Hi, the pig farms we lease cleaning gear to want to stop washing pens by hand between batches. It's hours of noise and ammonia, and nobody will do it any more. I'd like you to design a mobile pressure-washing robot that works its way along the aisle and washes the pens on both sides by itself. We'd build about 60 a year and service them ourselves, so anything that wears has to be easy to get at. Parts and labour should stay under €20,000 a machine.

The barns are up to 45 m long, with aisles 0.8 to 1.0 m wide between solid pen walls. The walls are up to 1.1 m high and the doors 1.8 m. Floors fall up to 4 degrees towards the drains. We may fix small things into the floor, but no rails. From the aisle the nozzle has to get at least 1.2 m past the wall on either side, and from there wash the floor, the walls and the underside of whatever hangs above. The pump room at the end of each barn gives 200 bar at 15 l/min, and there's a 230 V single-phase socket beside it. Keep the robot's own draw to 1,000 W.

Everything gets wet and dirty, so electrics, motors and sensors need IP65. It travels between farms on a trailer whose hoist lifts 350 kg. If it dies in mid-barn, one person must be able to wheel it out. Someone at either end of it must be able to stop it at once.

The designer's answer:

**What stays in the pump room**

The first question is what the robot carries. At 200 bar and 15 l/min the water alone is 20 MPa × 0.25 l/s = 5 kW, against my 1,000 W, and an hour of washing takes 900 litres. So pump and water stay behind and the robot trails a hose with a mains cord beside it. That also removes the battery.

A drum in the pump room would drag the hose along the floor. Filled, it weighs about 0.5 kg/m with its cord, so 45 m at a friction of 0.6 pulls 130 N. The drive could bear that, but the hose would catch on every post. I put the drum on the robot, which lays the hose down and picks it up without sliding it. The drum takes 55 m: ten turns a layer between a 254 mm core and a 456 mm pack, inside 520 mm flanges. A weighted roller on the hose senses slack and sets the drum's speed; a screw-driven eye lays the turns.

The jet leaves at about 200 m/s, so its reaction is 0.25 kg/s × 200 = 50 N. That is the arm's working load, in any direction.

**Keeping to the aisle**

Steered wheels need sensors that see through spray. The walls are already there, so four rollers on sliding bars touch them and nothing steers. The bars lock in 25 mm steps and set the width over the rollers from 700 to 1,200 mm. The price is scrubbing tyres: half of 270 kg sliding sideways at 0.6 is 800 N on one roller. The two bars at each end overlap, so their sleeves lie one above the other.

All four 384 mm wheels are driven by chain. The worm gearmotor gives 28 N m; 12 to 36 teeth make about 80 N m at the axles, or 417 N at the floor. A 4 degree slope takes 185 N and rolling about 80 N. Tyres slip in slurry, so a sensor just above the belly plate reads a magnet set in the floor at each pen.

**Over the wall, under the door**

The arm must pass above 1.1 m and below 1.8 m. One fixed height does that, so I leave out lift and tilt. A column on the centreline slews a horizontal telescope 92 degrees each way between hard stops. A folding arm would need a second loaded slewing joint and would sweep its elbow across the pens; a telescope goes in straight.

A single slide won't do. The casing is 1,009 mm long, so 1,000 mm of stroke would leave 9 mm in the guides. Two stages of 500 mm keep the front and rear jaws 368 mm apart between centres, with 62 mm of the middle channel still behind the rear jaw at full reach. The inner 60 mm tube keeps 20 mm behind its rear liner. The nozzle's axis goes from 868 to 1,868 mm from the column.

A pinion and rack drive the channel; two wire ropes over sheaves on it move the tube as far again. The motor's 10 N m at a 22 mm pitch radius is 455 N, and I count on 400. The jet pointing along the boom costs 100 N at the rack, since the head moves twice as fast, which leaves 300 N for friction. Jaws and liners are acetal. The jaw caps have wide screw holes and the liners lie on peelable shims, so the folded channel needn't be precise and wear can be taken up.

A sideways jet at full reach asks 50 N × 1.868 m = 93 N m of the slew. The gearmotor gives 55 N m, and a 20 to 80 tooth pair brings about 200 to the column. Self-aligning bearings 427 mm apart hold it, because they sit on welded shelves that won't be truly in line. The column is 80 mm across with a 63 mm bore; hose and cables set that size. With some 20 kg of stages and head out, plus the jet, the bending is about 305 N m, under 20 MPa at the 74 mm waist.

**Aiming**

The head rolls about the boom, and the nozzle swings through 248 degrees about an axis across it. Together they reach floor, walls and ceiling. The nozzle points through its swing axis, so the jet puts no torque on that drive; its 8.5 N m is for swivel friction and quick moves. The roll motor's 5 N m through 20 to 48 teeth gives about 11 N m, where the jet, 13 mm off the roll axis, asks 0.65; 5 kg of head, even 50 mm off the axis, adds 2.5. Both motors have absolute encoders, so the head never has to search for its place in a pen.

Water goes from the drum's swivel through filter and valve, a swivel under the column, the column's bore, an energy chain in the boom and the hollow roll spindle. No loose hose hangs outside to catch on a feeder. The manifold is 40 mm square bar; its thinnest wall under pressure, 4.4 mm between the 10.5 mm bore and a screw's hole, sees about 24 MPa at 200 bar.

**Materials and processes for sixty a year**

The cost aim decides the covers. Injection moulds for panels a metre long would be shared by 60 machines a year, so the big covers are vacuum-formed ABS, 3 mm thick, with draft and generous radii. The head's covers are small and intricate, so they are sintered in PA12 without tools. The frame is laser-cut and folded 304, TIG-welded; it costs more than painted steel but has no coating to lose to ammonia. Only the boom's casing, with the end and frames welded into it, and its lid are powder-coated, for colour. The slew gears are induction-hardened C45, zinc-plated. The small pinions are hardened 420, so that they don't gall on 304. Gearmotors, bearings, swivels, chains and controls are bought, all but one small interface board.

**Building and getting at it**

The tower's shelves slide into notches in the cheeks before the bulkhead closes them in. Axles come up into open slots from below, the drum goes in from the front, and the column is lowered from above. The boom is bolted on with four M10 screws. Each side shell has one peg and one screw and lifts off alone. Jaws and frames are open over the belt, so a new endless belt drops in once the stages are drawn out and the block at the pinion's end is off.

For recovery a knob at the rear releases the drive, and ten turns of a handwheel push a castor down 50 mm, which lifts the rear wheels.

**Against the brief**

- Washing by itself, without rails: only magnets go into the floor, but the rest isn't shown; the PLC's washing programme must be written and tried in a barn.
- Aisles of 0.8 to 1.0 m: met; the rollers can be set from 0.7 to 1.2 m, in 50 mm steps of total width.
- Walls of 1.1 m: met; the nozzle's tip passes at 1,327 mm when it points straight down.
- Doors of 1.8 m: met; 1,590 mm parked, about 1,660 with the nozzle turned up.
- 1.2 m past the wall: met on both sides for walls up to about 140 mm thick. In the widest aisle the nozzle's axis gets 1,368 mm past the wall's near face, less up to 25 mm if the robot runs off centre.
- Washing floor, walls and overhead from there: to be tested. The two axes aim everywhere except within 32 degrees of straight back along the boom, so the top of the near wall is washed with the boom drawn in.
- 45 m barns: met, with 55 m of hose, two turns of which stay on.
- 200 bar, 15 l/min: hose, swivels, filter and valve are rated 250 bar; flow at the nozzle is to be tested.
- 230 V, 1,000 W: met in steady running. Slew and telescope stop while it travels, so (32 + 2) A × 24 V = 816 W, or about 900 from the socket. A start would pass that briefly, so I set the drivers' limits to hold the drive rail to 35 A: (35 + 2) A × 24 V = 888 W, or about 980 from the socket, for a gentler start. That rests on the supply's efficiency, so the draw at the socket is to be measured.
- IP65: met by the motors and the bare cabinet as bought; the inductive switches, pressure switch, water valve and the cabinet's 22 glands must be ordered to it, and its four fixing holes sealed. The stop buttons' IP69 holds only in front of the cover, so their contacts still need boots like the main switch's. The covers only shed water.
- 4 degree floors: to be tested. The boom's reach moves the centre of mass about 90 mm of the 303 to the tyres' middle, and a jet aimed upward counts for some 35 more. I estimate tipping beyond 12 degrees with the jet off, and a tilt switch cuts the drives at 5.
- 350 kg hoist: my budget is 270 kg; to be weighed. Pulled straight up, either lifting eye carries the whole weight at about 10 MPa; a sling leg 15 degrees from upright adds about 54 in bending, against a yield of some 200.
- One person wheeling it out: missed as yet. It takes about 80 N on the level and 265 N up 4 degrees, but released, it has no brake, and down that slope 185 − 80 = 105 N could run it into someone. The knob must give way to a sprung lever at the handle that frees the drive only while held. I still have to find a lever that draws the clutch's cable 20 mm within one hand's grip, and a way for that cable past the cabinet, whose door leaves 52 mm to the rear cover. Whether the clutch catches a rolling machine, and whether the lightly loaded front wheels hold it alone once the castor is down, is to be tested. It then stands on three points, and a centre of mass midway between the axles is only about 40 to 80 mm inside the line from castor to front wheel, depending on which way the castor trails, so its tipping angle must be worked out before release. The telescope's brake has no hand release, so a boom left out over a pen must first be pushed round against the slew's slip clutch, at up to 300 N m.
- Stopping from either end: met for reach, not yet shown for "at once". There is a stop button on the upright face of the cover at each end, 720 mm above the floor in front and 850 mm at the rear. On the front cover's slope it would lie about 0.4 m in from the front edge, under the parked boom. Either button drops the contactor, which cuts the drives, sets the brakes and shuts the water valve; how far it rolls on from 0.32 m/s must be measured.
- €20,000: not costed. Formed covers, flat laser-cut parts and bought drives serve it, but parts must be priced and labour hours counted before release.
- 60 a year: met; no process needs a hard mould.
- Wearing parts easy to get at: partly missed. Jaw caps and rope tensioners are reached under the boom's lid, and the travel chains behind the belly plate, but new ropes, belt, jaws or liners need the stages drawn out. Can you accept that as workshop work, or should I look into a boom that opens at the side, heavier and dearer?

The weak spots come from my own choices, and they stay open. The boom's mouth is open, so spray gets in; it leaves by a 9 mm hole at the rear and down the column's bore, and a wash must show whether that's enough. The energy chain's lane can't be guarded, since the chain runs out through it, and it could draw fingers in. Protection there is missed as yet: a pressure-sensitive edge round the lane must stop the telescope. I still have to work out a profile that lets the chain's end bracket pass, and its cable down the column to the safety relay. The chain runs in at up to 2 × 85 = 170 mm/s, or 17 mm in a tenth of a second, and the edge must yield further than that overrun, which is to be tested. Every pen needs its magnet, and where a wall is missing nothing steers. Have you such gaps? Each would need a board at the rollers' height, about 160 to 230 mm above the floor.

The model below lacks the sprung lever, the lane's edge and the stop buttons' boots. I won't release it without these three, the sums and tests still open above, and your answers on the boom and the gaps; the current limit is set on the finished machine.

design.py (build123d, millimetres) builds the pieces and their assembly, and ends with product, the parts list, where each made piece names the folder of its shop programs. Its other words: bodies: what moves as one, the first standing still; joins: how the copies of a body hold; joints: a tree, each at 0 in the pose drawn; stops: copies that meet at the end of a range; couples: gears, screws, belts and cables; followers: pushed along until they touch; rolls: how it runs on the floor; cables: drawn only; order: each copy with the way it comes from, and how far; show: about six seconds of the product at work; along: threaded on before the wire is fixed; planet: wheels on a carrier; pushed: stays until it is moved on; yearly: how many are made in a year; spec: the ratings, loads, sizes and flows of such a product; drives: what moves each axis; tools: tool points with their payload; unit: two parts of one bought reducer or screw. Part 1 of 5:

FILE: design.py
"""Pen-washing robot: a four-wheeled carriage with hose drum, slewing column, two-stage boom and a two-axis nozzle head."""

import math
from functools import cache

from build123d import *


# Chassis sizes stand on the floor between the axles, front toward -y.
AXLE_Z, AXLE_D, JOURNAL_D, AXLE_END, HUB_END = 192, 30, 25, 318, 334
TYRE_X, TYRE_W, TREAD_PITCHES, TREAD_DEPTH, RIM_R, HUB_X = 303, 94, 42, 5, 114, 274
TUB_X, TUB_Y, TUB_LOW, PLATE, SHEET, THICK = 238, 465, 150, 4, 3, 8
DECK_Z, DECK_Y, APRON_LOW = 408, 478, 150
UNIT_BOLTS, UNIT_FLANGE, UNIT_W = 99, 13, 36  # UCFL205 flange unit
CHAIN_PITCH, CHAIN_PLATE, SMALL_TEETH, LINK_TEETH, LARGE_TEETH = 12.7, 6, 12, 16, 36  # ISO 606 08B-1; the centres suit 78, 88 and 84 links
AXLE_Y, TAKE_UP = 18 * CHAIN_PITCH, 7  # the front axle slides forward as its chain wears
TRAVEL_X, TRAVEL_Y, TRAVEL_Z, TRAVEL_BOX, DRIVE_CHAIN_X, LINK_CHAIN_X = -135, -111, 190, (100, 120, 90), -170, 150
TRAY_W, TRAY_Z, TRAY_LIP, TRAY_RIB, TRAY_PLAY = 160, TRAVEL_Z - TRAVEL_BOX[1] / 2 - PLATE, 48, 28, 0.2
BELLY_Y, BELLY_Z, BELLY_T, BELLY_SLIT, BELLY_LUG, BELLY_LUG_Y = (-260, -200, 310), 96, 1.5, 5, (24, 30), (-335, 275)
SUPPLY, SUPPLY_AT = (310, 144, 49), (-115, 322)
MARKER_SENSOR, MARKER_Z, SENSOR_NUT = (18, 70), 100, (24, 4)  # it reads the floor's magnets through the belly

# Hand clutch and transport wheel
RELEASE_AT, RELEASE_PULL, CLUTCH_LEVER = (-110, 226), 20, 45
JACK_Y, JACK_BEAM, JACK_TURN, JACK_STROKE, JACK_FEED, JACK_D, JACK_LEG = 90, (92, 54), -16, 50, 5, 50, 30  # feed: for a turn of the handwheel
JACK_FLANGE, JACK_SHAFT, JACK_SHAFT_Z, HANDWHEEL_D = (130, 50, 12), (12, 500), 226, 125
CASTOR_D, CASTOR_W, CASTOR_H, CASTOR_TRAIL, CASTOR_LIFT, CASTOR_HOLE = 100, 36, 128, 35, 40, 180
JACK_TOP = DECK_Z - PLATE - JACK_BEAM[1]

# Wall guides
SLEEVE_Y, SLEEVE, SLEEVE_L, SLEEVE_SHIFT, LOW_BAR_Z, HIGH_BAR_Z = 505, (35, 17, 2), 420, 22, 148, 183
BAR, BAR_L, BAR_NOSE, BAR_PITCH, BAR_HOLES, LOCK_X, STAND_X, STAND_W = (30, 12), 450, 18, 25, 11, 212, 104, 46
ROLLER_X, ROLLER_IN, ROLLER_D, ROLLER_W, ROLLER_HUB, BUSH_D, BUSH_FOOT = 350, 300, 100, 36, 40, 16, 3
BUSH_L = BUSH_FOOT + ROLLER_HUB + 0.9  # with room for the wet polyamide to swell

# Covers
WALL, DRAFT = 3, 1.2
LEDGE_Z = DECK_Z + WALL
ROOF = [(-488, 370), (-518, 520), (-532, 660), (-529, 770), (-496, 852), (-392, 934), (-210, 1034), (-72, 1098), (40, 1125),
        (150, 1131), (260, 1121), (400, 1100), (472, 1066), (498, 960), (503, 720), (498, 530), (486, 370)]
CROWN_R, FLANK_X, FLANK_Y, FLANK_Z, FLANK_PLAN_R, FLANK_R, CREASE_R = 1500, 345, 80, 670, 2000, 2650, 30
SPINE_X, SPINE_Y, SPINE_TAPER, SPINE_FLANGE, SPINE_EDGE_R, SEAM = 67, -520, 2.9, 135, 12, 1.5
SPINE_KNEE, SPINE_SLOPE, SPINE_Z = (-400, 943), 28, 1155
SPINE_TOP = [(-494, 360), (-540, 590, 900), (-540, 838, 170), (*SPINE_KNEE, 900),
             (SPINE_KNEE[0] + (SPINE_Z - SPINE_KNEE[1]) / math.tan(math.radians(SPINE_SLOPE)), SPINE_Z, 250), (330, SPINE_Z)]
SPINE_BASE = [(-471, 360), (-471, 490, 100), (-506, 640, 200), (-506, 800, 120), (-378, 912, 300), (-20, 1103, 200), (330, 1103)]
SPINE_PULL, PLAQUE, PLAQUE_H, COLLAR = 45, ((-48, 48), (96, 384), 36), 2, (132, 98, 4)
SPINE_FOOT, SPINE_SLOT = (-502, 401), (96, 4.5)  # behind the column the spine is open, so that it comes off forward
BACK_Y, BACK_FROM = 507, 420
BACK_TOP = [(370, 1105), (BACK_Y, 1084, 75), (BACK_Y, 360)]
BACK_BASE = [(370, 1076), (471, 1045, 60), (471, 360)]
SKIRT_LOW, SKIRT_Y, SKIRT_X, SKIRT_LEAN, SKIRT_BOW_R, SKIRT_CORNER_R, SKIRT_SEAM_X, SKIRT_LEDGE_Y, ARCH_R = 256, 516, 340, 17, 1600, 48, 190, 438, 203
SHOULDER_Z, SHOULDER_W, SHOULDER_R, BAND_STEP = 398, 12, 6, (100, 494)
CONSOLE_Y, CONSOLE_Z, CONSOLE_TOP, CONSOLE_W, CONSOLE_SLOPE, CONSOLE_RIM = (208, 446), 1130, (262, 1210), (132, 114, 204), 30, 7.5
CONSOLE_LOW, CONSOLE_TILT = 1118, 10.5  # its rim dips into the shells' notches
FRONT_STOP_Z, BUTTON_HOLE = 720, 22.3  # IEC 60947-5-1 panel hole
EYE_X, EYE_Y, EYE_TOP, EYE_T, TIE = 206, -5, 1155, 12, (40, 40, 4)
LATCH_X, LATCH_Y, LATCH_Z, LATCH_TURN, SHELL_HOLE, FOOT_AT = 208, 488.6, 720, 8, 8.5, (222, -452)

# Tower, drum and hose guide
CHEEK_X, CHEEK_FRONT, TOWER_Y, TOWER_Z, LOW_SHELF_Z = 180, -330, (70, 270), 1060, 672
SHELF_TAB_Y, SHELF_PLAY = (150, TOWER_Y[1]), 0.5  # each shelf rests by two tabs in notches of the cheeks
DRUM_Y, DRUM_Z, DRUM_D, DRUM_X, CORE_D, CORE_T, PACK_D = -205, 675, 520, 137, 254, 2, 456
DRUM_MOTOR_AT, DRUM_BOX, DRUM_CHAIN_X, STUB_END = (158, 572), (80, 100, 72), -163, 222
LAY_Y, LAY_ROD_Z, LAY_EYE_Z, LAY_SCREW_Z, LAY_W, LAY_TRAVEL, LAY_LEAD, LAY_D, LAY_NUT_D = 90, 430, 464, 502, 40, 120, 4, 16, 26
LAY_T, LAY_EYE, LAY_FLARE, SHELF_HOLES, CABLE_HOLE = 44, 32, 3, ((-110, 235), (110, 235)), 34
MANIFOLD_Y, MANIFOLD_Z, MANIFOLD = 160, (720, 800), 40
HOSE_ELBOW_X, CORD_ELBOW_X, ELBOW_R, ELBOW_PIPE, ELBOW_REACH, CORD_THREAD = 113, 80, 143, 15, 30, 20
UNION_R, UNION_THREAD, UNION_DEPTH, UNION_NUT = 75, (22, 10), 7, (27, 17)  # ISO 8434-1 15L; the nut lies before a hand hole of the drum's flange
FAIRLEAD_Z, FAIRLEAD_D = 224, 50
DANCER_AT, DANCER_ARM, DANCER_DROP, DANCER_LIFT, DANCER_ROLLER = (-84, 425, 350), (125, 22), 30, 42, (40, 150)  # degrees: below level with the hose slack, and its range
DANCER_SENSOR, DANCER_SHAFT, DANCER_GAP, DANCER_STOP, DANCER_STOP_R = (58, 42), 10, 2, (8, 14), 45
G38, G14, PIPE_PITCH, G38_DEPTH, G14_DEPTH = 16.66, 13.16, 1.337, 14, 10  # ISO 228 G3/8 and G1/4
MANIFOLD_BORE, NOZZLE_BORE, STUB_BORE, SHAFT_SOCKET = 10.5, 6.5, 12, (16.1, 4)

# Column
COLUMN_Y, COLUMN_D, COLUMN_BORE, COLUMN_LOW, SLEW = 160, 80, 63, 587, -12
SLEW_BEARING, HOUSING_D, HOUSING_H, HOUSING_SPIGOT, HOUSING_BORE, HOUSING_PCD = (75, 130, 31), 164, 37, 124, 112, 147  # 2215, self-aligning
SLEW_GEARS, SLEW_FACE, SLEW_HUB_D, SLEW_BOX = (2.5, 80, 20), 20, 103, (80, 100, 85)
SLEW_SEAT, FLAG_R, FLAG_ANGLE, FLAG_D, SLEW_END, SLEW_STOP = HOUSING_H - 2, 89.5, 135, 13, 92, (12, 24, HOUSING_H)
COLUMN_SHIM, COLUMN_LEAD = (95, 1), (77.5, 3.5)  # DIN 988, under the shoulder; the cone that leads the V-ring on
PINION_BEARING, PINION_HOUSING_D, PINION_PILOT, SLEW_MOTOR_PCD, PINION_SINK = (30, 55, 13), 84, 4, 70, (10.5, 7)  # 6006
SLEW_PIN, COLUMN_RELIEF, SWIVEL_ARM, SWIVEL_ARM_Z, SLEW_SWIVEL_H = (12, 20), (74, 700, 1040), (32, 128), 516, 40
SLEW_CENTRES = SLEW_GEARS[0] * (SLEW_GEARS[1] + SLEW_GEARS[2]) / 2
SLEW_GEAR_Z = LOW_SHELF_Z - HOUSING_H - 3 - SLEW_FACE

# Boom sizes stand on the column's axis, the head toward -y.
BOOM_X, BOOM_Z, BOOM_Y, CASING_TOP, CHIN, SADDLE, SADDLE_Y = 88, 1362, (-637, 372), 1478, (-582, 1425), 12, (-225, 75)
LID_Y, LID_Z, LID_T, LID_SHOULDER, GUSSET_T, GUSSET_TURN, GUSSET_L, GUSSET_H = (-632, 380), (1464, 1563), 1.5, 14, 6, 22, 212, 108
FLOOR_Z, INNER_X, LID_LUG_X = BOOM_Z + SHEET, BOOM_X - SHEET, 30
STAGE_X, STAGE_Z, STROKE, TUBE, TUBE_Y, LINER, LINER_L = 10, 1493, 500, (60, 60, 2), (-672, 360), 8, 60
CHANNEL_X, CHANNEL_Y, CHANNEL_H, LINER_Y, SHIM, TUBE_PLAY = (-30, 56), (-650, 358), 84, (-612, -190), 1, 0.5
CHANNEL_LOW, CHANNEL_TOP = STAGE_Z - CHANNEL_H / 2, STAGE_Z + CHANNEL_H / 2
FRAME_Y, JAW_T, SLIDE_PLAY, CAP_HOLE = (-572, -204), 20, 0.2, 8.5  # front faces
PULLEY_Y, PULLEY_Z, PULLEY_X, PULLEY_TEETH, BELT_PITCH, COUNTER_Y = 150, 1411, 27, 32, 5, -530  # HTD 5M, 1520 long
BELT_W, JOURNAL, PINION_BLOCK, BOOM_FLANGE = 15, (26, 26), (16, 60, 54), (82, 18)
RACK_MODULE, RACK_PINION, RACK, RACK_X, RACK_TEETH, BOOM_BOX = 2, 22, 20, 4, 95, (70, 70, 44)
SHEAVE_X, SHEAVE_R, SHEAVE_Y, ANCHOR_Y, BUFFER_X, BUFFER_Z, STOP_Y = 61, 16, (-622, 332), 280, -19, 1440, 338
TRACK_X, TRACK_END_Y, TRACK_LUG_Y, TRACK_BEND_Y, HOSE_HOLE = -59, -250, 265, 290, (46, 130)
TRACK, TRACK_INSIDE, TRACK_R, TRACK_FOOT, TRACK_BED, LANE_X = (35, 23), 25, 55, (30, 3), 6, -38  # the energy chain's outside, and its lane beside the frames
TRACK_LOW = FLOOR_Z + TRACK_BED + TRACK[1] / 2
TRACK_HIGH = TRACK_LOW + 2 * TRACK_R
BELT_SLOT, KEY_HOLE, SENSOR_WINDOW = (-7, 2), 5.5, (28, 14, 2)  # the motor slides so far to take the belt and to tension it
SWITCH_FACE_Z, STUD_L = 1473, 40
SWITCH_Z, SWITCH_Y, COUNTER_BEARING, COUNTER_HOUSING, BUFFER_L = 1458, (-314, -129, 49), (15, 32, 9), (62, 45), 19  # 6002
LANES = ((10, -65.5), (1.5, -56.5), (-4.5, -50))  # hose and head cables: on the floor, in the energy chain

# Head
HEAD_Y, HEAD_X, KEEL_X, COVER, BACK_PLATE_X, BACK_PLATE_Z = -698, (-63, 86), (29, 33), 2.5, (-32, 52), (1430, 1552)
HEAD_SIDE = [(-738, 1383, 30), (-694, 1402, 12), (-694, 1560, 12), (-730, 1590, 20), (-780, 1590, 14), (-843, 1499, 25), (-843, 1370, 10)]
NOSE_Y, NOSE_Z, LOBE_X, LOBE_Y = -900, (1370, 1481), (-76, -36), (-904, -790)
SWING_Y, SWING_Z, SWING_POSE, BLOCK_X, NOZZLE_R = -868, 1423, 6, (-16, 10), 96
POCKET_R, POCKET_BLEND, COVER_FACET, COVER_NOTCH = 8, 5, 10, (-698, 1504, 15)
SLOT_X, WALL_PLAY, WALL_TABS, HOSE_END_R = BLOCK_X[0] - 3, 0.3, ((-757, 1437), (-815, 1497)), (23, 58)
BLOCK_Z, BLOCK_T, SWIVEL_X, SWIVEL_TURN = (-31, 21), 24, -50, 38
ROLL_BEARING, ROLL_HUB, ROLL_GEARS, ROLL_FACE, ROLL_GEAR_HUB, ROLL_ANGLE = (35, 55, 10), (80, 32), (1.5, 48, 20), 10, 52, -38  # 6907
ROLL_PILOT, ROLL_EAR, EAR_BEARING, ROLL_POST, ROLL_POST_AT = 3, ((20, 71), (-47, -2), 8), (8, 22, 7), (10, 15), (25, (-20, 60))  # 608
SWING_BOX, SWING_SHAFT, SWING_HOLLOW, SWING_SOCKET, SWIVEL_COLLAR = (42, 42, 42), 12, 20, 133, 15
ROLL_DRIVE, SWING_DRIVE = (44, 42, 22, 16), (45, 45, 22, 16)  # the lengths of planetary stages, motor, brake and encoder
HEAD_RIB, GROMMET_AT = (55, 63), (-800, 1515)
SWING_BACK, SWING_AHEAD, SWING_STOP = 58, 190, (26, 6, 29)  # from straight down; the stop's radius, thickness and reach
ROLL_END, ROLL_PIN, ROLL_PIN_R, ROLL_RING, NECK_D, SPINDLE_FLANGE = 185, (8, 14), 37, (54, 82, 15), 41, (88, 6)
ROLL_CENTRES = ROLL_GEARS[0] * (ROLL_GEARS[1] + ROLL_GEARS[2]) / 2
ROLL_MOTOR_AT = (STAGE_X + ROLL_CENTRES * math.cos(math.radians(ROLL_ANGLE)), STAGE_Z + ROLL_CENTRES * math.sin(math.radians(ROLL_ANGLE)))
HUB_Y = HEAD_Y - PLATE
ROLL_GEAR_Y, ROLL_MOTOR_Y = HUB_Y - ROLL_HUB[1] - 2, HUB_Y - ROLL_HUB[1] - ROLL_POST[1] - SHEET

# Cabinet
BULKHEAD_Y = TOWER_Y[1] + SHEET
CABINET_X, CABINET_Y, CABINET_Z, DOOR_T, PANEL_Y = 175, 440, (520, 950), 12, BULKHEAD_Y + 10
RAIL_Y = PANEL_Y + PLATE
ROW_Z, RAIL_L, DRIVER_PITCH, BOARD, BOARD_AT, BOARD_HOLES, BOARD_HOLE, BOARD_LIFT = (640, 765, 875), 290, 40, (120, 70, 1.6), (92, 765), (110, 60), 3.2, 10
HANDLE_X, HANDLE_Z, HANDLE_RIM, REAR_STOP_Z, MAIN_SWITCH_Z, STOP_CABLE_AT = 70, 990, 18, 850, 740, (-110, 1010)

X, Y, Z = Vector(1, 0, 0), Vector(0, 1, 0), Vector(0, 0, 1)
CUT, KEEP, HERE = Mode.SUBTRACT, Mode.INTERSECT, Location()
PITCH = {3: 0.5, 4: 0.7, 5: 0.8, 6: 1.0, 8: 1.25, 10: 1.5, 12: 1.75}
BACKLASH, TIGHT, SLIP = 0.08, 0.02, 0.02  # modules; a bearing's interference in its housing; its play on a seat whose load stands still
CLEARANCE = {3: 3.4, 4: 4.5, 5: 5.5, 6: 6.6, 8: 9, 10: 11}
KEYS = {30: (8, 7, 4), 25: (8, 7, 4), 20: (6, 6, 3.5), 15: (5, 5, 3), 12: (4, 4, 2.5), 10: (3, 3, 1.8), 8: (2, 2, 1.2)}  # DIN 6885: width, height, depth in the shaft
DIN_929 = {4: (9, 3.5, 6, 0.65), 5: (10, 4, 7, 0.7), 6: (11, 5, 8, 0.75), 8: (14, 6.5, 10.5, 0.9), 10: (17, 8, 12.5, 1.15)}  # weld nuts: across flats, height, and the centring collar


# ---------------------------------------------------------------- places

def seat(at, way, toward=None):
    """A place at a point, its z along way and its x toward the second direction."""
    toward = toward or (X if abs(Vector(way).Z) > 0.9 else Z - Vector(way) * Vector(way).Z)
    return Plane(at, toward, way).location


def seats(way, level, points):
    """Places on a face square to one of the axes; points give the other two coordinates."""
    k = max(range(3), key=lambda i: abs(tuple(way)[i]))
    return [seat((*p[:k], level, *p[k:]), way) for p in points]


def grid(us, vs):
    return [(u, v) for u in us for v in vs]


def both(u, centre=0):
    return (centre - u, centre + u)


def polar(r, angle, centre=(0, 0)):
    return (centre[0] + r * math.cos(math.radians(angle)), centre[1] + r * math.sin(math.radians(angle)))


def ring(pcd, count, start=0, centre=(0, 0)):
    return [polar(pcd / 2, start + 360 * k / count, centre) for k in range(count)]


def on(place, points, lift=0):
    return [place * Pos(u, v, lift) for u, v in points]


FLIP = Rot(180, 0, 0)
BOOM = Location((0, COLUMN_Y, 0), (0, 0, SLEW))
SIDES, ENDS = (1, -1), (-1, 1)
AXLES = [Pos(0, e * AXLE_Y, AXLE_Z) for e in ENDS]
WHEELS = [seat((s * HUB_X, e * AXLE_Y, AXLE_Z), X * s) for e in ENDS for s in SIDES]
UNITS = [seat((s * TUB_X, e * AXLE_Y, AXLE_Z), X * s, Y) for e in ENDS for s in SIDES] + [seat((s * (CHEEK_X + PLATE), DRUM_Y, DRUM_Z), X * s) for s in SIDES]
BARS = [Location((s * ROLLER_X, e * SLEEVE_Y, z), (0, 0, 90 - 90 * s)) for e in ENDS for s, z in ((1, LOW_BAR_Z), (-1, HIGH_BAR_Z))]
SLEEVES = [bar * Pos(SLEEVE_SHIFT - ROLLER_X, 0, 0) for bar in BARS]
LOCKS = [bar * Pos(LOCK_X - ROLLER_X, 0, 0) for bar in BARS]
PIN_TURN = 38 * 360  # screwed out so far, the lock pin clears the bar and still stands in the sleeve's top
BAR_STOP_X = ROLLER_IN + BAR_NOSE - BAR_L - 2.5  # a dowel across the sleeve ends the bar's way in
BELLY_LUGS = [Pos(x, y, z) for x in both(TUB_X - PLATE - BELLY_LUG[0] / 2) for y, z in zip(BELLY_LUG_Y, (TUB_LOW, BELLY_Z))]
TRAVEL_MOTOR = seat((TRAVEL_X, TRAVEL_Y, TRAVEL_Z), -X, Y)
CLUTCH = seat((TRAVEL_X + TRAVEL_BOX[2], TRAVEL_Y, TRAVEL_Z), X)
MARKER = Pos(0, TRAVEL_Y, MARKER_Z)
DANCER_MOUNT = seat(DANCER_AT, X, -Y)
DANCER = DANCER_MOUNT * Rot(0, 0, DANCER_DROP)
DANCER_AXLE = DANCER * Pos(DANCER_ARM[0], 0, DANCER_GAP + THICK)
DANCER_STOPS = [DANCER * Rot(0, 0, -lift) * Pos(DANCER_STOP_R, s * (DANCER_ARM[1] + DANCER_STOP[0]) / 2, -PLATE) for lift, s in zip((0, DANCER_LIFT), SIDES)]
RELEASE = seats(Y, TUB_Y + SHEET, [RELEASE_AT])[0]
JACK = Pos(0, JACK_Y, 0) * Rot(0, 0, JACK_TURN)
JACK_INPUT = JACK * seat(((JACK_LEG + JACK_SHAFT[0]) / 2 + 1, 0, JACK_SHAFT_Z), Y)
JACK_EXIT = seat(JACK_INPUT.position + Plane(JACK_INPUT).z_dir * (TUB_Y + SHEET / 2 - JACK_INPUT.position.Y) / math.cos(math.radians(JACK_TURN)), Y)
HANDWHEEL = JACK_INPUT * Pos(0, 0, JACK_SHAFT[1])
CASTOR = JACK * Pos(0, 0, CASTOR_LIFT + CASTOR_H)
CASTOR_AXLE = JACK * seat((0, CASTOR_TRAIL, CASTOR_LIFT + CASTOR_D / 2), X)
DRUM_MOTOR = seat((-CHEEK_X - PLATE, *DRUM_MOTOR_AT), X)
SLEW_MOTOR = seat((SLEW_CENTRES, COLUMN_Y, LOW_SHELF_Z + THICK), -Z, Y)
LAY_MOTOR = seat((CHEEK_X + PLATE, LAY_Y, LAY_SCREW_Z), -X)
BOOM_MOTOR = seat((INNER_X - BOOM_BOX[2], PULLEY_Y, PULLEY_Z), -X, Y)
ROLL_MOTOR = seat((ROLL_MOTOR_AT[0], ROLL_MOTOR_Y, ROLL_MOTOR_AT[1]), Y, X) * Rot(0, 0, -ROLL_ANGLE)
SWING_MOTOR = seat((KEEL_X[1], SWING_Y, SWING_Z), -X, Y)
HOUSINGS = [Pos(0, COLUMN_Y, TOWER_Z), Pos(0, COLUMN_Y, LOW_SHELF_Z) * FLIP]
PINION_HOUSING = SLEW_MOTOR * Pos(0, 0, THICK)
SLEW_GEAR = Pos(0, 0, SLEW_GEAR_Z + SLEW_FACE) * Rot(0, 0, -SLEW) * FLIP
SLEW_PINS = [seat((s * SLEW_HUB_D / 2, 0, (COLUMN_LOW + SLEW_GEAR_Z) / 2), -X * s) for s in SIDES]  # in one line, through the gear's hub and the column's wall
SLEW_STOPS = [Pos(0, COLUMN_Y, LOW_SHELF_Z) * Rot(0, 0, FLAG_ANGLE + s * SLEW_END) * Pos(FLAG_R, s * (FLAG_D + SLEW_STOP[1]) / 2, 0) for s in ENDS]
SLEW_SWIVEL = Pos(0, COLUMN_Y, SWIVEL_ARM_Z + PLATE)
COUNTER = seat((INNER_X, COUNTER_Y, PULLEY_Z), -X)
ROLL_HUB_AT, ROLL_GEAR = seat((STAGE_X, HUB_Y, STAGE_Z), -Y, X), seat((STAGE_X, ROLL_GEAR_Y, STAGE_Z), -Y, X) * Rot(0, 0, ROLL_ANGLE)
SPINDLE = seat((STAGE_X, TUBE_Y[0], STAGE_Z), -Y, X) * Rot(0, 0, ROLL_ANGLE)
GROMMET = seat((KEEL_X[0], *GROMMET_AT), X)
EAR_SEAT = seat((ROLL_MOTOR_AT[0], HUB_Y - ROLL_HUB[1], ROLL_MOTOR_AT[1]), Y)
SWING_OUTPUT = seat((KEEL_X[1], SWING_Y, SWING_Z), X) * Rot(0, 0, SWING_POSE)
BLOCK = Pos(sum(BLOCK_X) / 2, SWING_Y, SWING_Z) * Rot(SWING_POSE, 0, 0)
SWIVEL = seat((SWIVEL_X, SWING_Y, SWING_Z), X, (0, *polar(1, SWIVEL_TURN)))
SWING_STOP_AT = Pos(KEEL_X[0], SWING_Y, SWING_Z) * Rot(180 + (SWING_BACK - SWING_AHEAD) / 2, 0, 0)
ROLL_PINS = [seat((STAGE_X, y, STAGE_Z + ROLL_PIN_R), way) for y, way in ((TUBE_Y[0], -Y), (HUB_Y, Y))]  # in the spindle's flange, in the head's back plate
ROLL_RING_AT = seat((STAGE_X, TUBE_Y[0] - SPINDLE_FLANGE[1] - 0.5, STAGE_Z), -Y)
LINERS = [Pos(STAGE_X, y, STAGE_Z) * Rot(a, 0, 0) for y in LINER_Y for a in (0, 180)]
SHEAVES = [Pos(SHEAVE_X, y, STAGE_Z) for y in SHEAVE_Y]
TRACK_FEET = [Pos(TRACK_X, TRACK_END_Y, FLOOR_Z + TRACK_BED), Pos(TRACK_X, TRACK_LUG_Y, TRACK_HIGH + TRACK[1] / 2) * Rot(0, 180, 0)]
FACE = Pos(0, *CONSOLE_TOP) * Rot(-CONSOLE_SLOPE, 0, 0) * Pos(0, 98, 0)
SLOPE = Pos(0, *SPINE_KNEE) * Rot(SPINE_SLOPE, 0, 0)
BUTTONS = [*seats(-Y, SPINE_TOP[1][0], [(0, FRONT_STOP_Z)]), *seats(Y, BACK_Y, grid([0], (REAR_STOP_Z, MAIN_SWITCH_Z)))]
LATCHES = [seat((s * LATCH_X, LATCH_Y, LATCH_Z), (*polar(1, 90 - s * LATCH_TURN), 0), Z * s) for s in SIDES]
SPACERS = seats(Z, TOWER_Z, grid(both(119), [100]))
BOARD_SEAT = seat((BOARD_AT[0], RAIL_Y + BOARD_LIFT, BOARD_AT[1]), Y, -X)
BOARD_POINTS = grid(both(BOARD_HOLES[0] / 2), both(BOARD_HOLES[1] / 2))
COVER_POCKETS = [(-796, 1537), (-889, 1474), (-889, 1377), (-708, 1405), (-720, 1567)]
COVER_BOSSES = [(-765, 1570), (-718, 1548), (-757, 1394)]


def sprocket_hub(teeth):
    return min(CHAIN_PITCH / math.sin(math.pi / teeth) - 2 * CHAIN_PLATE, 56)


def on_key(place, bore, along, length=6):
    """A set screw that bears on the key in a hub."""
    return place * seat((bore / 2 + KEYS[bore][1] - KEYS[bore][2] + length, 0, along), X)


SPROCKETS = {  # teeth, bore, places
    "Large sprocket": (LARGE_TEETH, AXLE_D, [seat((DRIVE_CHAIN_X, AXLE_Y, AXLE_Z), X), seat((DRUM_CHAIN_X, DRUM_Y, DRUM_Z), X)]),
    "Link sprocket": (LINK_TEETH, AXLE_D, [seat((LINK_CHAIN_X, e * AXLE_Y, AXLE_Z), -X) for e in ENDS]),
    "Small sprocket": (SMALL_TEETH, 20, [seat((DRIVE_CHAIN_X, TRAVEL_Y, TRAVEL_Z), X, Y), seat((DRUM_CHAIN_X, *DRUM_MOTOR_AT), X)]),
}
SLEW_PINION = seat((SLEW_CENTRES, COLUMN_Y, SLEW_GEAR_Z), Z, Y)
ROLL_PINION = seat((ROLL_MOTOR_AT[0], ROLL_GEAR_Y, ROLL_MOTOR_AT[1]), -Y, X) * Rot(0, 0, ROLL_ANGLE)
BOOM_PULLEYS = [seat((PULLEY_X, PULLEY_Y, PULLEY_Z), -X, Y), seat((PULLEY_X, COUNTER_Y, PULLEY_Z), -X)]
PINION_BLOCK_X = RACK_X - RACK / 2 - JOURNAL[1] + PINION_BLOCK[0] / 2
JAW_POINTS, CAP_POINTS = [(PINION_BLOCK_X, PULLEY_Z), (70, 1437), (70, 1380)], [(-35, 1545), (68, 1541), (69, 1468)]
FOOT_POINTS = grid(both(6.5), [-TRACK_FOOT[0] / 2])

# Every screw: its standard, its size and the seats of its head. All are A2-70, and all but the earth screws and lock pins go in with medium thread lock.
SCREWS = {
    "Unit bolt": ("ISO4017", 10, 25, [p for u in UNITS for p in on(u, grid(both(UNIT_BOLTS / 2), [0]), UNIT_FLANGE)]),
    "Wheel bolt": ("ISO4017", 10, 35, [w * Pos(0, 0, HUB_END + 3 - HUB_X) for w in WHEELS]),
    "Tray screw": ("ISO4762", 8, 16, [p for s in SIDES for p in seats(X * s, s * TUB_X, grid(both(50, TRAVEL_Y), [TRAY_Z + 32]))]),
    "Jack screw": ("ISO4762", 8, 25, [p * FLIP for p in on(JACK, grid(both(52), both(14)), JACK_TOP - JACK_FLANGE[2])]),
    "Handwheel screw": ("ISO7380", 6, 16, [HANDWHEEL * Pos(0, 0, 6)]),
    "Supply screw": ("ISO7380", 5, 12, seats(X, TUB_X, grid(both(145, SUPPLY_AT[0]), both(50, SUPPLY_AT[1])))),
    "Lock pin": ("ISO4762", 6, 40, [p * Pos(0, 0, SLEEVE[1] / 2) for p in LOCKS]),
    "Belly screw": ("ISO7380", 6, 10, [p * Pos(0, 0, -BELLY_T) * FLIP for p in BELLY_LUGS]),
    "Travel motor screw": ("ISO4762", 8, 16, seats(-Z, TRAY_Z, grid(both(30, TRAVEL_X + TRAVEL_BOX[2] / 2), both(35, TRAVEL_Y)))),
    "Sprocket screw": ("ISO4026", 6, 6, [on_key(p, bore, 15) for _, bore, places in SPROCKETS.values() for p in places]),
    "Side skirt screw": ("ISO7380", 5, 12, seats(Z, LEDGE_Z, grid(both(220), (-400, -50, 400)))),
    "End skirt screw": ("ISO7380", 5, 16, seats(Z, LEDGE_Z + SHEET, grid(both(100), both(450)))),
    "Cover screw": ("ISO7380", 5, 10, [p for e in ENDS for p in seats(Y * e, e * (TUB_Y + 2 * SHEET), grid(both(125), [463]))]),
    "Spine screw": ("ISO7380", 5, 10, [p * Pos(0, 0, SPINE_BASE[-1][1] - TOWER_Z) for p in SPACERS]),
    "Shell screw": ("ISO7380", 6, 20, [p * Pos(0, 0, 2) for p in LATCHES]),
    "Roller bolt": ("ISO7380", 10, 70, [b * Pos(0, 0, -BAR[1] / 2) * FLIP for b in BARS]),
    "Fairlead screw": ("ISO7380", 5, 20, seats(Y, TUB_Y + SHEET + 10, grid(both(36), [FAIRLEAD_Z]))),
    "Dancer screw": ("ISO10642", 4, 10, on(DANCER_MOUNT, ring(48, 3, 60))),
    "Dancer arm screw": ("ISO4026", 4, 6, [DANCER * seat((0, DANCER_SHAFT / 2 - 0.5 + 6, DANCER_GAP + THICK / 2), Y)]),
    "Drum motor screw": ("ISO7380", 6, 14, on(DRUM_MOTOR, ring(76, 4, 45), PLATE)),
    "Lay motor screw": ("ISO10642", 4, 12, on(LAY_MOTOR, ring(34, 4, 45), PLATE)),
    "Lay rod screw": ("ISO4762", 8, 16, [seat((s * (CHEEK_X + PLATE), LAY_Y, LAY_ROD_Z), X * s) for s in SIDES]),
    "Lay bush screw": ("ISO7380", 4, 10, seats(-X, -CHEEK_X - PLATE - 6, grid(both(17, LAY_Y), [LAY_SCREW_Z]))),
    "Lay hub screw": ("ISO4026", 4, 5, [on_key(LAY_MOTOR, 10, 20, 5)]),
    "Lay nut screw": ("ISO4026", 6, 8, seats(Z, LAY_SCREW_Z + LAY_NUT_D / 2 + 8, [(0, LAY_Y)])),
    "Insert screw": ("ISO4026", 6, 5, [u * seat((JOURNAL_D / 2 + 5, 0, UNIT_W - 4.5), X) for u in UNITS]),
    "Earth screw": ("ISO7380", 4, 6, [seat((143, RAIL_Y + 2, 912), Y), seat((170, 350, DECK_Z + 2), Z)]),  # mounting plate, frame
    "Torque arm screw": ("ISO4762", 4, 10, [seat((s * (CHEEK_X + PLATE + 6), DRUM_Y + 75, DRUM_Z), X * s) for s in SIDES]),
    "Manifold screw": ("ISO4762", 6, 50, seats(X, CHEEK_X + PLATE + MANIFOLD, [(MANIFOLD_Y + s * 13, sum(MANIFOLD_Z) / 2 + s * 16) for s in SIDES])),
    "Housing screw": ("ISO4762", 8, 25, [p * FLIP for h in HOUSINGS for p in on(h, ring(HOUSING_PCD, 4, 45), -THICK)]),
    "Seal plate screw": ("ISO7380", 4, 12, on(HOUSINGS[0], ring(HOUSING_PCD, 4), HOUSING_H + SHEET)),
    "Flag screw": ("ISO4762", 8, 20, seats(Z, SLEW_GEAR_Z + SLEW_FACE, [polar(FLAG_R, FLAG_ANGLE)])),  # its head lies under the home switch when the boom points ahead, and meets the stops
    "Slew motor screw": ("ISO4762", 6, 50, on(PINION_HOUSING, ring(SLEW_MOTOR_PCD, 4, 45), HOUSING_H - PINION_SINK[1])),
    "Slew swivel screw": ("ISO4762", 5, 12, [p * FLIP for p in on(SLEW_SWIVEL, grid([0], both(9)), -PLATE)]),
    "Cabinet screw": ("ISO4762", 6, 25, seats(Y, RAIL_Y, grid(both(140), (CABINET_Z[0] + 45, 815)))),
    "Door screw": ("ISO7380", 5, 20, seats(Y, CABINET_Y + DOOR_T, grid(both(CABINET_X - 10), (CABINET_Z[0] + 10, CABINET_Z[1] - 10)))),
    "DIN rail screw": ("ISO7380", 4, 6, seats(Y, RAIL_Y + 1, grid(both(125), ROW_Z[::2]) + grid((-125, 10), ROW_Z[1:2]))),
    "Board screw": ("ISO4762", 3, 6, on(BOARD_SEAT, BOARD_POINTS, BOARD[2])),
    "Handle screw": ("ISO4762", 6, 20, seats(Y, BACK_Y + 8, grid(both(HANDLE_X), [HANDLE_Z]))),
    "Touch panel screw": ("ISO7380", 4, 16, on(FACE, grid(both(80), both(52)), 6)),
    "Boom bolt": ("ISO7380", 10, 16, seats(Z, FLOOR_Z, grid(both(68), (-110, 56)))),
    "Lid screw": ("ISO7380", 5, 10, [p for s in SIDES for p in seats(X * s, s * (BOOM_X + LID_T), grid((-586, -114, 353), [1471]))]),
    "Boom motor screw": ("ISO7380", 5, 12, seats(X, BOOM_X, ring(68, 4, 0, (PULLEY_Y, PULLEY_Z)))),
    "Counter screw": ("ISO7380", 5, 12, seats(X, BOOM_X, grid(both(12, COUNTER_Y), [PULLEY_Z - 21]))),
    "Switch screw": ("ISO10642", 3, 10, seats(X, BOOM_X, [(y + k, SWITCH_Z) for y in SWITCH_Y for k in both(8)])),
    "Lid top screw": ("ISO7380", 4, 10, seats(Z, LID_Z[1], [(LID_LUG_X, y + THICK / 2) for y in FRAME_Y])),
    "Floor screw": ("ISO4762", 6, 10, seats(-Z, BOOM_Z, grid([68], (-472, -430)))),
    "Mouth screw": ("ISO4762", 5, 10, seats(-Z, BOOM_Z - SHEET, grid((-58, 30), [CHIN[0] + 30]))),
    "Jaw screw": ("ISO4762", 6, 30, [p for y in FRAME_Y for p in seats(-Y, y - JAW_T - 3, JAW_POINTS + CAP_POINTS)]),
    "Guard screw": ("ISO7380", 5, 12, seats(-Y, FRAME_Y[0] - JAW_T - SHEET, [*grid([PINION_BLOCK_X], both(26, PULLEY_Z)), (70, PULLEY_Z)])),
    "Pinion block screw": ("ISO4762", 6, 70, seats(Y, FRAME_Y[0] + THICK + PINION_BLOCK[1] + 3, grid([PINION_BLOCK_X], both(20, PULLEY_Z)))),
    "Liner screw": ("ISO10642", 3, 10, [p * FLIP for liner in LINERS for p in on(liner, grid([0], both(18)), -CHANNEL_H / 2)]),
    "Rack screw": ("ISO7380", 5, 12, seats(Z, CHANNEL_LOW + PLATE, grid([RACK_X], (-520, -380, -250, -40)))),
    "Stop screw": ("ISO10642", 5, 14, seats(Z, CHANNEL_LOW + PLATE, grid([BUFFER_X], both(7, STOP_Y)))),
    "Sheave screw": ("ISO7380", 4, 6, [p for y in SHEAVE_Y for p in seats(X, CHANNEL_X[1] + 2, grid(both(14, y), [STAGE_Z + 13]))]),
    "Track foot screw": ("ISO10642", 4, 12, on(TRACK_FEET[0], FOOT_POINTS, TRACK_FOOT[1])),
    "Track lug screw": ("ISO10642", 4, 8, on(TRACK_FEET[1], FOOT_POINTS, TRACK_FOOT[1])),
    "Shaft end screw": ("ISO7380", 5, 10, [BOOM_PULLEYS[0] * Pos(0, 0, 12.5), COUNTER * Pos(0, 0, INNER_X - RACK_X + RACK / 2 + JOURNAL[1] + 1.5), SWING_OUTPUT * Pos(0, 0, SWING_BOX[2] + 2)]),
    "Hub screw": ("ISO4762", 4, 12, seats(Y, HEAD_Y, ring(71, 4, 45, (STAGE_X, STAGE_Z)))),
    "Roll gear screw": ("ISO10642", 4, 14, [ROLL_GEAR * seat((*polar(ROLL_GEAR_HUB / 2, a), ROLL_FACE + 6), (*polar(1, a), 0)) for a in (135 - ROLL_ANGLE, 195 - ROLL_ANGLE)]),
    "Roll motor screw": ("ISO10642", 3, 8, on(ROLL_MOTOR, ring(24, 3, 0), SHEET)),
    "Roll bracket screw": ("ISO4762", 5, 30, seats(-Y, ROLL_MOTOR_Y, [polar(ROLL_POST_AT[0], a, ROLL_MOTOR_AT) for a in ROLL_POST_AT[1]])),
    "In-line swivel screw": ("ISO7380", 4, 8, seats(X, STAGE_X + TUBE[0] / 2, grid(both(12), [STAGE_Z - 10]))),
    "Swing motor screw": ("ISO10642", 4, 12, on(SWING_MOTOR, ring(40, 4, 45), PLATE)),
    "Splash wall screw": ("ISO7380", 4, 8, seats(-X, KEEL_X[0] - 4, WALL_TABS)),
    "Gear cover screw": ("ISO7380", 4, 10, seats(X, KEEL_X[1] + 6, COVER_POCKETS)),
    "Motor cover screw": ("ISO4762", 4, 10, seats(-X, KEEL_X[0] - 6, COVER_BOSSES)),
}

# Screws that end in a weld nut, where the sheet is too thin for a thread: from the head's seat to the nut, and the copies that carry the nuts
BEHIND = {
    "Unit bolt": (UNIT_FLANGE + PLATE, [None, None, "Tub side-1", "Tub side-2", "Right cheek-1", "Left cheek-1"]),  # the front axle's have nut plates
    "Tray screw": (2 * PLATE + TRAY_PLAY, ["Motor tray-1"]),
    "Jack screw": (JACK_FLANGE[2] + SHEET, ["Jack beam-1"]),
    "Manifold screw": (MANIFOLD + PLATE, ["Right cheek-1"]),
    "Side skirt screw": (WALL + PLATE, ["Deck-1"]),
    "End skirt screw": (SHEET + WALL + PLATE, ["Deck-1"]),
    "Cover screw": (WALL + SHEET, ["Cover bracket-1", "Cover bracket-2"]),
    "Shell screw": (12, ["Shell bracket-1", "Shell bracket-2"]),
    "Fairlead screw": (10 + SHEET, ["Rear apron-1"]),
    "Cabinet screw": (RAIL_Y - TOWER_Y[1], ["Bulkhead-1"]),
    "Touch panel screw": (6 + WALL + SHEET, ["Bulkhead-1"]),
    "Handle screw": (8 + WALL + SHEET, ["Handle bracket-1"]),
    "Lid screw": (LID_T + SHEET, ["Boom casing-1"]),
    "Mouth screw": (2 * SHEET, ["Boom casing-1"]),
    "Floor screw": (SHEET, ["Boom casing-1"]),
}
NUT_SEATS = [(SCREWS[name][1], host, p * Pos(0, 0, -depth) * FLIP)
             for name, (depth, hosts) in BEHIND.items() for k, p in enumerate(SCREWS[name][3]) for host in [hosts[k * len(hosts) // len(SCREWS[name][3])]] if host]
WELD_NUTS = {d: [(host, BOOM * p if "Boom" in host else p) for size, host, p in NUT_SEATS if size == d] for d in DIN_929}


# ---------------------------------------------------------------- features

def outline(points):
    """A flat shape through corners (u, v) or (u, v, radius)."""
    face = Face(Wire.make_polygon([p[:2] for p in points]))
    for p in points:
        if len(p) > 2:
            face = face.fillet_2d(p[2], [min(face.vertices(), key=lambda v: (v.center() - Vector(p[:2])).length)])
    return face if face.normal_at().Z > 0 else -face


def oblong(u, v, r=0):
    return outline([(a, b, r)[:3 if r else 2] for a, b in ((u[0], v[0]), (u[1], v[0]), (u[1], v[1]), (u[0], v[1]))])


def shifted(points, by):
    """An open line of corners moved to its left; each radius keeps its centre."""
    ways = [(Vector(b[:2]) - Vector(a[:2])).normalized() for a, b in zip(points, points[1:])]
    moved = []
    for p, a, b in zip(points, ways[:1] + ways, ways + ways[-1:]):
        at = Vector(p[:2]) + Z.cross(a + b) * (by / (1 + a.dot(b)))
        moved.append((at.X, at.Y, *(r - math.copysign(1, a.cross(b).Z) * by for r in p[2:])))
    return moved


def folded(points, t):
    """The section of a folded sheet that lies to the left of a line of corners, bent to 1.25 x its thickness."""
    ways = [Vector(b[:2]) - Vector(a[:2]) for a, b in zip(points, points[1:])]
    line = [points[0], *((*p, 1.25 * t + t * (a.cross(b).Z > 0)) for p, a, b in zip(points[1:], ways, ways[1:])), points[-1]]
    return outline(line + shifted(line, t)[::-1])


def slab(face, axis, span, mode=Mode.ADD):
    """A flat shape drawn out along an axis; its two coordinates are the other axes in their order."""
    plane = {"x": Plane.YZ.offset(min(span)), "y": Plane.XZ.offset(-max(span)), "z": Plane.XY.offset(min(span))}[axis]
    extrude(plane * face, amount=abs(span[1] - span[0]), dir=plane.z_dir, mode=mode, clean=False)


def block(x, y, z, mode=Mode.ADD):
    add(Solid.make_box(*(abs(b - a) for a, b in (x, y, z)), Plane((min(x), min(y), min(z)))), mode=mode)


def rod(d, span, places=HERE, mode=Mode.ADD):
    """Round bars or bores along the z of each place."""
    bar = Solid.make_cylinder(d / 2, abs(span[1] - span[0]), Plane.XY.offset(min(span)))
    add([bar.moved(p) for p in (places if isinstance(places, list) else [places])], mode=mode)


def turned(profile, places=HERE, mode=Mode.ADD):
    """A half section (diameter, z) or (diameter, z, chamfer), revolved about the z of each place."""
    points, corners = [Vector(p[0] / 2, 0, p[1]) for p in profile], []
    for k, (p, at) in enumerate(zip(profile, points)):
        corners += [at + (points[(k + s) % len(points)] - at).normalized() * p[2] for s in (-1, 1)] if len(p) > 2 else [at]
    solid = Solid.revolve(Face(Wire.make_polygon(corners)), 360, Axis.Z)
    add([solid.moved(p) for p in (places if isinstance(places, list) else [places])], mode=mode)


def hexagon(across, span, place=HERE, mode=Mode.ADD):
    add(Solid.extrude(Pos(0, 0, span[0]) * outline(ring(across / math.cos(math.pi / 6), 6)), Z * (span[1] - span[0])).moved(place), mode=mode)


def seats_of(name, place, which):
    places = SCREWS[name][3]
    return [place.inverse() * p for p in (places if which is None else [places[k] for k in which])]


def clear(name, depth, place=HERE, which=None, above=0):
    """Clearance holes, countersunk where the screw is, for the screws of that name in a piece that stands at place."""
    kind, d = SCREWS[name][:2]
    hole, sink = CLEARANCE[d], 2.24 * d
    mouth = [(0, 0), (sink, 0), (hole, (hole - sink) / 2)] if kind == "ISO10642" else [(0, above), (hole, above)]
    turned([*mouth, (hole, -depth), (0, -depth)], seats_of(name, place, which), CUT)


def nut_holes(host, t):
    """The holes that centre a sheet's weld nuts by their collars."""
    for d, copy, place in NUT_SEATS:
        if copy == host + "-1":
            rod(DIN_929[d][2] + 0.1, (-t, 0), place, CUT)


def slotted(name, depth, reach, which=None, shift=0):
    """Slots along y, for the screws that set the tension of a chain or belt."""
    r = CLEARANCE[SCREWS[name][1]] / 2
    for p in seats_of(name, HERE, which):
        x, y, z = p.position + Y * shift
        slab(wrapped((y - reach, z), r, (y + reach, z), r), "x", (x, (p * Pos(0, 0, -depth)).position.X), CUT)


def tapping(d, depth, places, pitch=None, above=0):
    """Tapped holes, with the drill two pitches and its point past the thread."""
    pitch = pitch or PITCH[d]
    core, floor = round(d - pitch + 0.01, 1), -depth - 2 * pitch
    turned([(0, above), (d, above), (d, -depth), (core, -depth), (core, floor), (0, floor - 0.3 * core)], places, CUT)


def tap(name, place=HERE, which=None, through=0):
    """Threads for the screws of that name: blind, or through as far as given."""
    _, d, length, _ = SCREWS[name]
    if through:
        rod(d, (-through, 0), seats_of(name, place, which), CUT)
    else:
        tapping(d, length + math.ceil(1.5 * PITCH[d]), seats_of(name, place, which))


def keyway_top(bore):
    _, h, t = KEYS[bore]
    return bore / 2 + h - t + 0.3


def keyway(bore, span, lead=0.5):
    """A hub's bore with its lead-ins and keyway."""
    turned([(0, span[0]), (bore + 2 * lead, span[0]), (bore, span[0] + lead), (bore, span[1] - lead), (bore + 2 * lead, span[1]), (0, span[1])], mode=CUT)
    block((0, keyway_top(bore)), both(KEYS[bore][0] / 2), span, CUT)


def keyseat(d, place, length, mode=CUT):
    """The seat of a round-ended key in a shaft along the z of place, or the key itself."""
    w, h, t = KEYS[d]
    ends = [Edge.make_three_point_arc((0, s * w / 2, s * (length - w) / 2), (0, 0, s * length / 2), (0, -s * w / 2, s * (length - w) / 2)) for s in SIDES]
    sides = [Edge.make_line((0, s * w / 2, (w - length) / 2), (0, s * w / 2, (length - w) / 2)) for s in SIDES]
    add(Solid.extrude(Pos(d / 2 - t, 0, 0) * Face(Wire(ends + sides)), X * h).moved(place), mode=mode)


def involute(module, teeth, turn=0):
    """A spur gear's outline, 20 degrees; a tooth points along x, turned by so many pitches."""
    r = module * teeth / 2
    base, tip, root = r * math.cos(math.radians(20)), r + module, r - 1.25 * module
    unwound = lambda q: math.tan(math.acos(base / q)) - math.acos(base / q)
    half = lambda q: math.degrees((math.pi / 2 - BACKLASH) * module / 2 / r + unwound(r) - unwound(q))
    low, edges = max(root, base), []
    for k in range(teeth):
        a = 360 * (k + turn) / teeth
        for s in SIDES:
            edges.append(Edge.make_three_point_arc(*(polar(q, a + s * half(q)) for q in (low, (low + tip) / 2, tip))))
            if low > root:
                edges.append(Edge.make_line(polar(root, a + s * half(low)), polar(low, a + s * half(low))))
        edges.append(Edge.make_three_point_arc(*(polar(tip, a + s * half(tip)) for s in (-1, 0, 1))))
        edges.append(Edge.make_line(polar(root, a + half(low)), polar(root, a + 360 / teeth - half(low))))
    return Face(Wire(edges))


def wrapped(a, ra, b, rb):
    """The outline of a band round two wheels."""
    way, lean = math.degrees(math.atan2(b[1] - a[1], b[0] - a[0])), math.degrees(math.acos((ra - rb) / math.dist(a, b)))
    return Face(Wire([Edge.make_three_point_arc(polar(ra, way + lean, a), polar(ra, way + 180, a), polar(ra, way - lean, a)),
                      Edge.make_line(polar(ra, way - lean, a), polar(rb, way - lean, b)),
                      Edge.make_three_point_arc(polar(rb, way - lean, b), polar(rb, way, b), polar(rb, way + lean, b)),
                      Edge.make_line(polar(rb, way + lean, b), polar(ra, way + lean, a))]))


# ---------------------------------------------------------------- formed covers

def roof_section(x, inset):
    line = Edge.make_spline([Vector(x, y, z) for y, z in ROOF])
    curve = Edge.make_spline([line.position_at(k / 48) + line.tangent_at(k / 48).cross(X) * inset for k in range(49)], parameters=list(range(49)))
    return Face(Wire([curve, Edge.make_line(curve @ 1, curve @ 0)]))


@cache
def hull(inset):
    """The right half of the body, so far inside its skin: a crowned roof that meets a barrelled flank in a soft crease."""
    with BuildPart() as roof:
        loft([roof_section(x, inset + x * x / 2 / CROWN_R) for x in (-380, 0, 380)])
    with BuildSketch(Plane.XZ.offset(-FLANK_Y)) as flank:
        with Locations((FLANK_X - FLANK_R, FLANK_Z)):
            Circle(FLANK_R - inset)
        with Locations((200, FLANK_Z)):
            Rectangle(360, 1000, mode=KEEP)
    axis = Axis((FLANK_X - FLANK_PLAN_R, FLANK_Y, 0), Z)
    with BuildPart() as part:
        revolve(flank.sketch.face().rotate(axis, -25), axis=axis, revolution_arc=50)
        add(roof.part, mode=KEEP)
        block((45 - inset, 400), both(600), (392 - inset, 1200), KEEP)
        fillet([e for e in part.edges() if e.bounding_box().min.X > 150 and e.bounding_box().max.Z > 400], CREASE_R - inset)
    return part.part


def spine_plan(grow, taper):
    """The spine widens toward the rear; the rear cover narrows again, to leave its tool."""
    half = lambda y: SPINE_X + grow + (BACK_FROM - SPINE_Y) * math.tan(math.radians(SPINE_TAPER)) + (y - BACK_FROM) * math.tan(math.radians(taper))
    return outline([(-half(-600), -600), (half(-600), -600), (half(600), 600), (-half(600), 600)])


SHELL_TRIM = Pos(SPINE_X + SEAM, SPINE_Y, LEDGE_Z) * Rot(0, 0, -SPINE_TAPER)
EYE_SLOT = (both(EYE_T / 2 + 3, EYE_X), both(TIE[0] / 2 + 8, EYE_Y), 4)

SHELL_NOTCH = [(85, 199, 12), (138, 199, 12), (222, 461, 12), (85, 461, 12)]  # round the console, so that a shell lifts off alone


@cache
def make_right_shell():
    with BuildPart() as part:
        add(hull(0), clean=False)
        add(Solid.make_box(400, 1200, 800, Plane((0, -100, 0))).moved(SHELL_TRIM), mode=KEEP, clean=False)
        add(hull(WALL), mode=CUT, clean=False)
        extrude(Pos(0, 0, TOWER_Z) * oblong(*EYE_SLOT), amount=100, mode=CUT, clean=False)
        extrude(Pos(0, 0, TOWER_Z - 20) * outline(SHELL_NOTCH), amount=100, dir=Z, mode=CUT, clean=False)
        add(Solid.make_cylinder(SHELL_HOLE / 2, 20).moved(LATCHES[0] * Pos(0, 0, -10)), mode=CUT, clean=False)
    return part.part


def make_left_shell():
    return mirror(make_right_shell(), Plane.YZ)


@cache
def make_right_shell_foot():
    """Glued inside the shell's front corner; its peg drops into the deck."""
    xs, zs = both(11, FOOT_AT[0]), (LEDGE_Z, LEDGE_Z + 25)
    a, b, c = (min((p for p, _ in hull(WALL).find_intersection_points(Axis((x, 0, z), Y))), key=lambda p: p.Y) for x, z in grid(xs, zs)[:3])
    with BuildPart() as part:
        block(xs, (b.Y + 1, FOOT_AT[1] + 10), zs)
        split(bisect_by=Plane(a + Y * 0.05, z_dir=(b - a).cross(c - a)))
        turned([(0, 0), (9.6, 0), (9.6, -11, 1.5), (0, -11)], Pos(*FOOT_AT, LEDGE_Z))
    return part.part


def make_left_shell_foot():
    return mirror(make_right_shell_foot(), Plane.YZ)


def under(line, inset):
    """All that lies inside a line of corners which runs over the body from front to rear."""
    line = shifted(line, -inset)
    return outline([*line, (line[-1][0], 300), (line[0][0], 300)] if line[-1][1] > line[0][1] else [*line, (line[0][0], line[-1][1])])


def rib_end(edge, base):
    return any(all(abs(v.Y - p[0]) < 2 for v in edge.vertices()) for p in (base[0], base[-1]) if p[1] > 362)


@cache
def ribbed(top, base, taper, inset, width):
    """A raised band with rounded edges on a wide base, whose margins lie under the shells."""
    with BuildPart() as part:
        slab(under(top, inset), "x", both(150))
        slab(spine_plan(-inset, taper), "z", (200, 1300), KEEP)
        rim = shifted(top, -inset)
        ends = lambda e: any(all(abs(v.Y - p[0]) < 0.01 or v.Z < 362 and p[1] < 362 for v in e.vertices()) for p in (rim[0], rim[-1]) if p[1] > 362)
        fillet([e for e in part.edges() if e.center().X and abs(e.center().X) > 30 and e.bounding_box().max.Z > 400 and not ends(e)], SPINE_EDGE_R - inset)
        slab(under(base, inset), "x", both(width))
        flanks = [f for f in part.faces() if 0.99 < abs(f.normal_at().X) < 0.99999]
        floor = Plane.YZ * under(base, inset).outer_wire()
        fillet([e for f in flanks for e in f.edges() if all(floor.distance_to((0, p.Y, p.Z)) < 0.01 for p in (e @ 0.3, e @ 0.7)) and e.center().Z > 302 and e.length > 1 and not rib_end(e, base)], WALL + inset)
    return part.part


SPINE_TRIM = Plane((0, *SPINE_FOOT), X, (0, *polar(1, 90 + SPINE_PULL)))
COLUMN_GAP = COLUMN_D + 2
SPINE_LINES, BACK_LINES = (tuple(SPINE_TOP), tuple(SPINE_BASE), SPINE_TAPER), (tuple(BACK_TOP), tuple(BACK_BASE), -DRAFT)


def spine_body(inset, width):
    """With a low plaque that stiffens the slope, and a collar round the column."""
    (u0, u1), (v0, v1), r = PLAQUE
    with BuildPart() as part:
        add(ribbed(*SPINE_LINES, inset, width))
        loft([SLOPE * Pos(0, 0, z - inset) * oblong((u0 + k, u1 - k), (v0 + k, v1 - k), r - k) for z, k in ((-PLAQUE_H, -6), (PLAQUE_H, 6))], ruled=True)
        turned([(0, -COLLAR[2]), (2 * COLLAR[0] - COLLAR[1], -COLLAR[2]), (COLLAR[1], COLLAR[2]), (0, COLLAR[2])], Pos(0, COLUMN_Y, SPINE_Z - inset))
    return part.part


def spine_slot(inset):
    w, r = SPINE_SLOT
    return oblong(both(w / 2 - inset), (COLUMN_Y + inset, TOWER_Y[1]), r - inset)


def make_spine():
    with BuildPart() as part:
        add(spine_body(0, SPINE_FLANGE))
        split(bisect_by=SPINE_TRIM)
        add(spine_body(WALL, 160), mode=CUT)
        rod(COLUMN_GAP, (1140, 1170), Pos(0, COLUMN_Y, 0), CUT)
        slab(spine_slot(0), "z", (1140, 1170), CUT)
        rod(BUTTON_HOLE, both(10), BUTTONS[0], CUT)
        clear("Cover screw", 5, which=(0, 1), above=1)
        clear("Spine screw", 5, above=1)
    return part.part


def make_rear_cover():
    with BuildPart() as part:
        add(ribbed(*BACK_LINES, 0, SPINE_FLANGE))
        block(both(200), (BACK_FROM, 600), (LEDGE_Z + 1, 1200), KEEP)
        add(ribbed(*BACK_LINES, WALL, 160), mode=CUT)
        rod(BUTTON_HOLE, (-5, 1), BUTTONS[1:], CUT)
        clear("Cover screw", 5, which=(2, 3), above=1)
        clear("Handle screw", 13)
    return part.part


CONSOLE_TRIM = Plane((0, CONSOLE_Y[0], CONSOLE_LOW), X, (0, *polar(1, 90 - CONSOLE_TILT)))
PANEL_WINDOW, CONSOLE_NOTCHES = (both(70), both(45), 5), ((both(109), (190, 232), 9), (both(118), (436, 470), 9))  # for the spine and the rear cover


@cache
def console_body(inset):
    """A wedge that flares toward the rear; its sloping face carries the touch panel."""
    (y0, y1), (yt, zt), (front, top, rear) = CONSOLE_Y, CONSOLE_TOP, CONSOLE_W
    drop, rim = math.tan(math.radians(CONSOLE_SLOPE)), CONSOLE_Z - (y1 - y0) * math.tan(math.radians(CONSOLE_RIM))
    knee = (y1 - 4, zt - (y1 - 4 - yt) * drop)
    side = shifted([(y0 - (yt - y0) * 0.6, CONSOLE_Z - (zt - CONSOLE_Z) * 0.6), (yt, zt), knee, (y1 + 16, rim - 40)], -inset)
    with BuildPart() as part:
        slab(outline(side), "x", both(300))
        for s in SIDES:
            a, b, c = Vector(s * front, y0, CONSOLE_Z), Vector(s * top, yt, zt), Vector(s * rear, y1, rim)
            inward = (b - a).cross(c - a).normalized() * s
            split(bisect_by=Plane(a + inward * inset, z_dir=inward))
        floor = part.faces().sort_by(Axis.Z)[0]
        fillet([e for e in part.edges() if e not in floor.edges()], 12 - inset)
    return part.part


def make_console():
    with BuildPart() as part:
        add(console_body(0))
        split(bisect_by=CONSOLE_TRIM)
        add(console_body(WALL), mode=CUT)
        extrude(FACE * oblong(*PANEL_WINDOW), amount=5, both=True, mode=CUT)
        slab(oblong(*CONSOLE_NOTCHES[0]), "z", (1100, 1200), CUT)
        slab(oblong(*CONSOLE_NOTCHES[1]), "z", (1060, 1120), CUT)
        clear("Touch panel screw", 11)
    return part.part


def make_console_tongue():
    """Glued behind the console's front wall, it shuts the spine's slot and completes the collar"""
    (ya, za), (yb, zb) = shifted([(CONSOLE_Y[0], CONSOLE_Z), CONSOLE_TOP], -WALL - 0.05)
    wall = lambda z: (ya + (yb - ya) * (z - za) / (zb - za), z)
    (foot, top, h), low, (end, high) = COLLAR, SPINE_Z - WALL, wall(SPINE_Z + 30)
    with BuildPart() as part:
        turned([(0, -WALL), (foot, -WALL), (foot, 0), (top, h), (0, h)], Pos(0, COLUMN_Y, SPINE_Z))
        slab(outline([(COLUMN_Y, low), (end + WALL, low), (end + WALL, high), (end, high), wall(SPINE_Z), (COLUMN_Y, SPINE_Z)]), "x", both(SPINE_SLOT[0] / 2))
        slab(spine_slot(0.5), "z", (low, high), KEEP)
        rod(COLUMN_GAP, (low, high), Pos(0, COLUMN_Y, 0), CUT)
    return part.part


def skirt_plan(inset, z):
    with BuildSketch(Plane.XY.offset(z)) as plan:
        Rectangle(2000, 2000)
        for e in ENDS:
            with Locations((0, e * (SKIRT_Y - SKIRT_BOW_R))):
                Circle(SKIRT_BOW_R - inset, mode=KEEP)
        with Locations(Location((SKIRT_X - FLANK_PLAN_R, FLANK_Y), 180)):
            Circle(FLANK_PLAN_R - inset, mode=KEEP)
        with Locations((300, 0)):
            Rectangle(1100, 1200, mode=KEEP)
        fillet([v for v in plan.vertices() if v.X > 0], SKIRT_CORNER_R - inset)
    return plan.sketch.face()
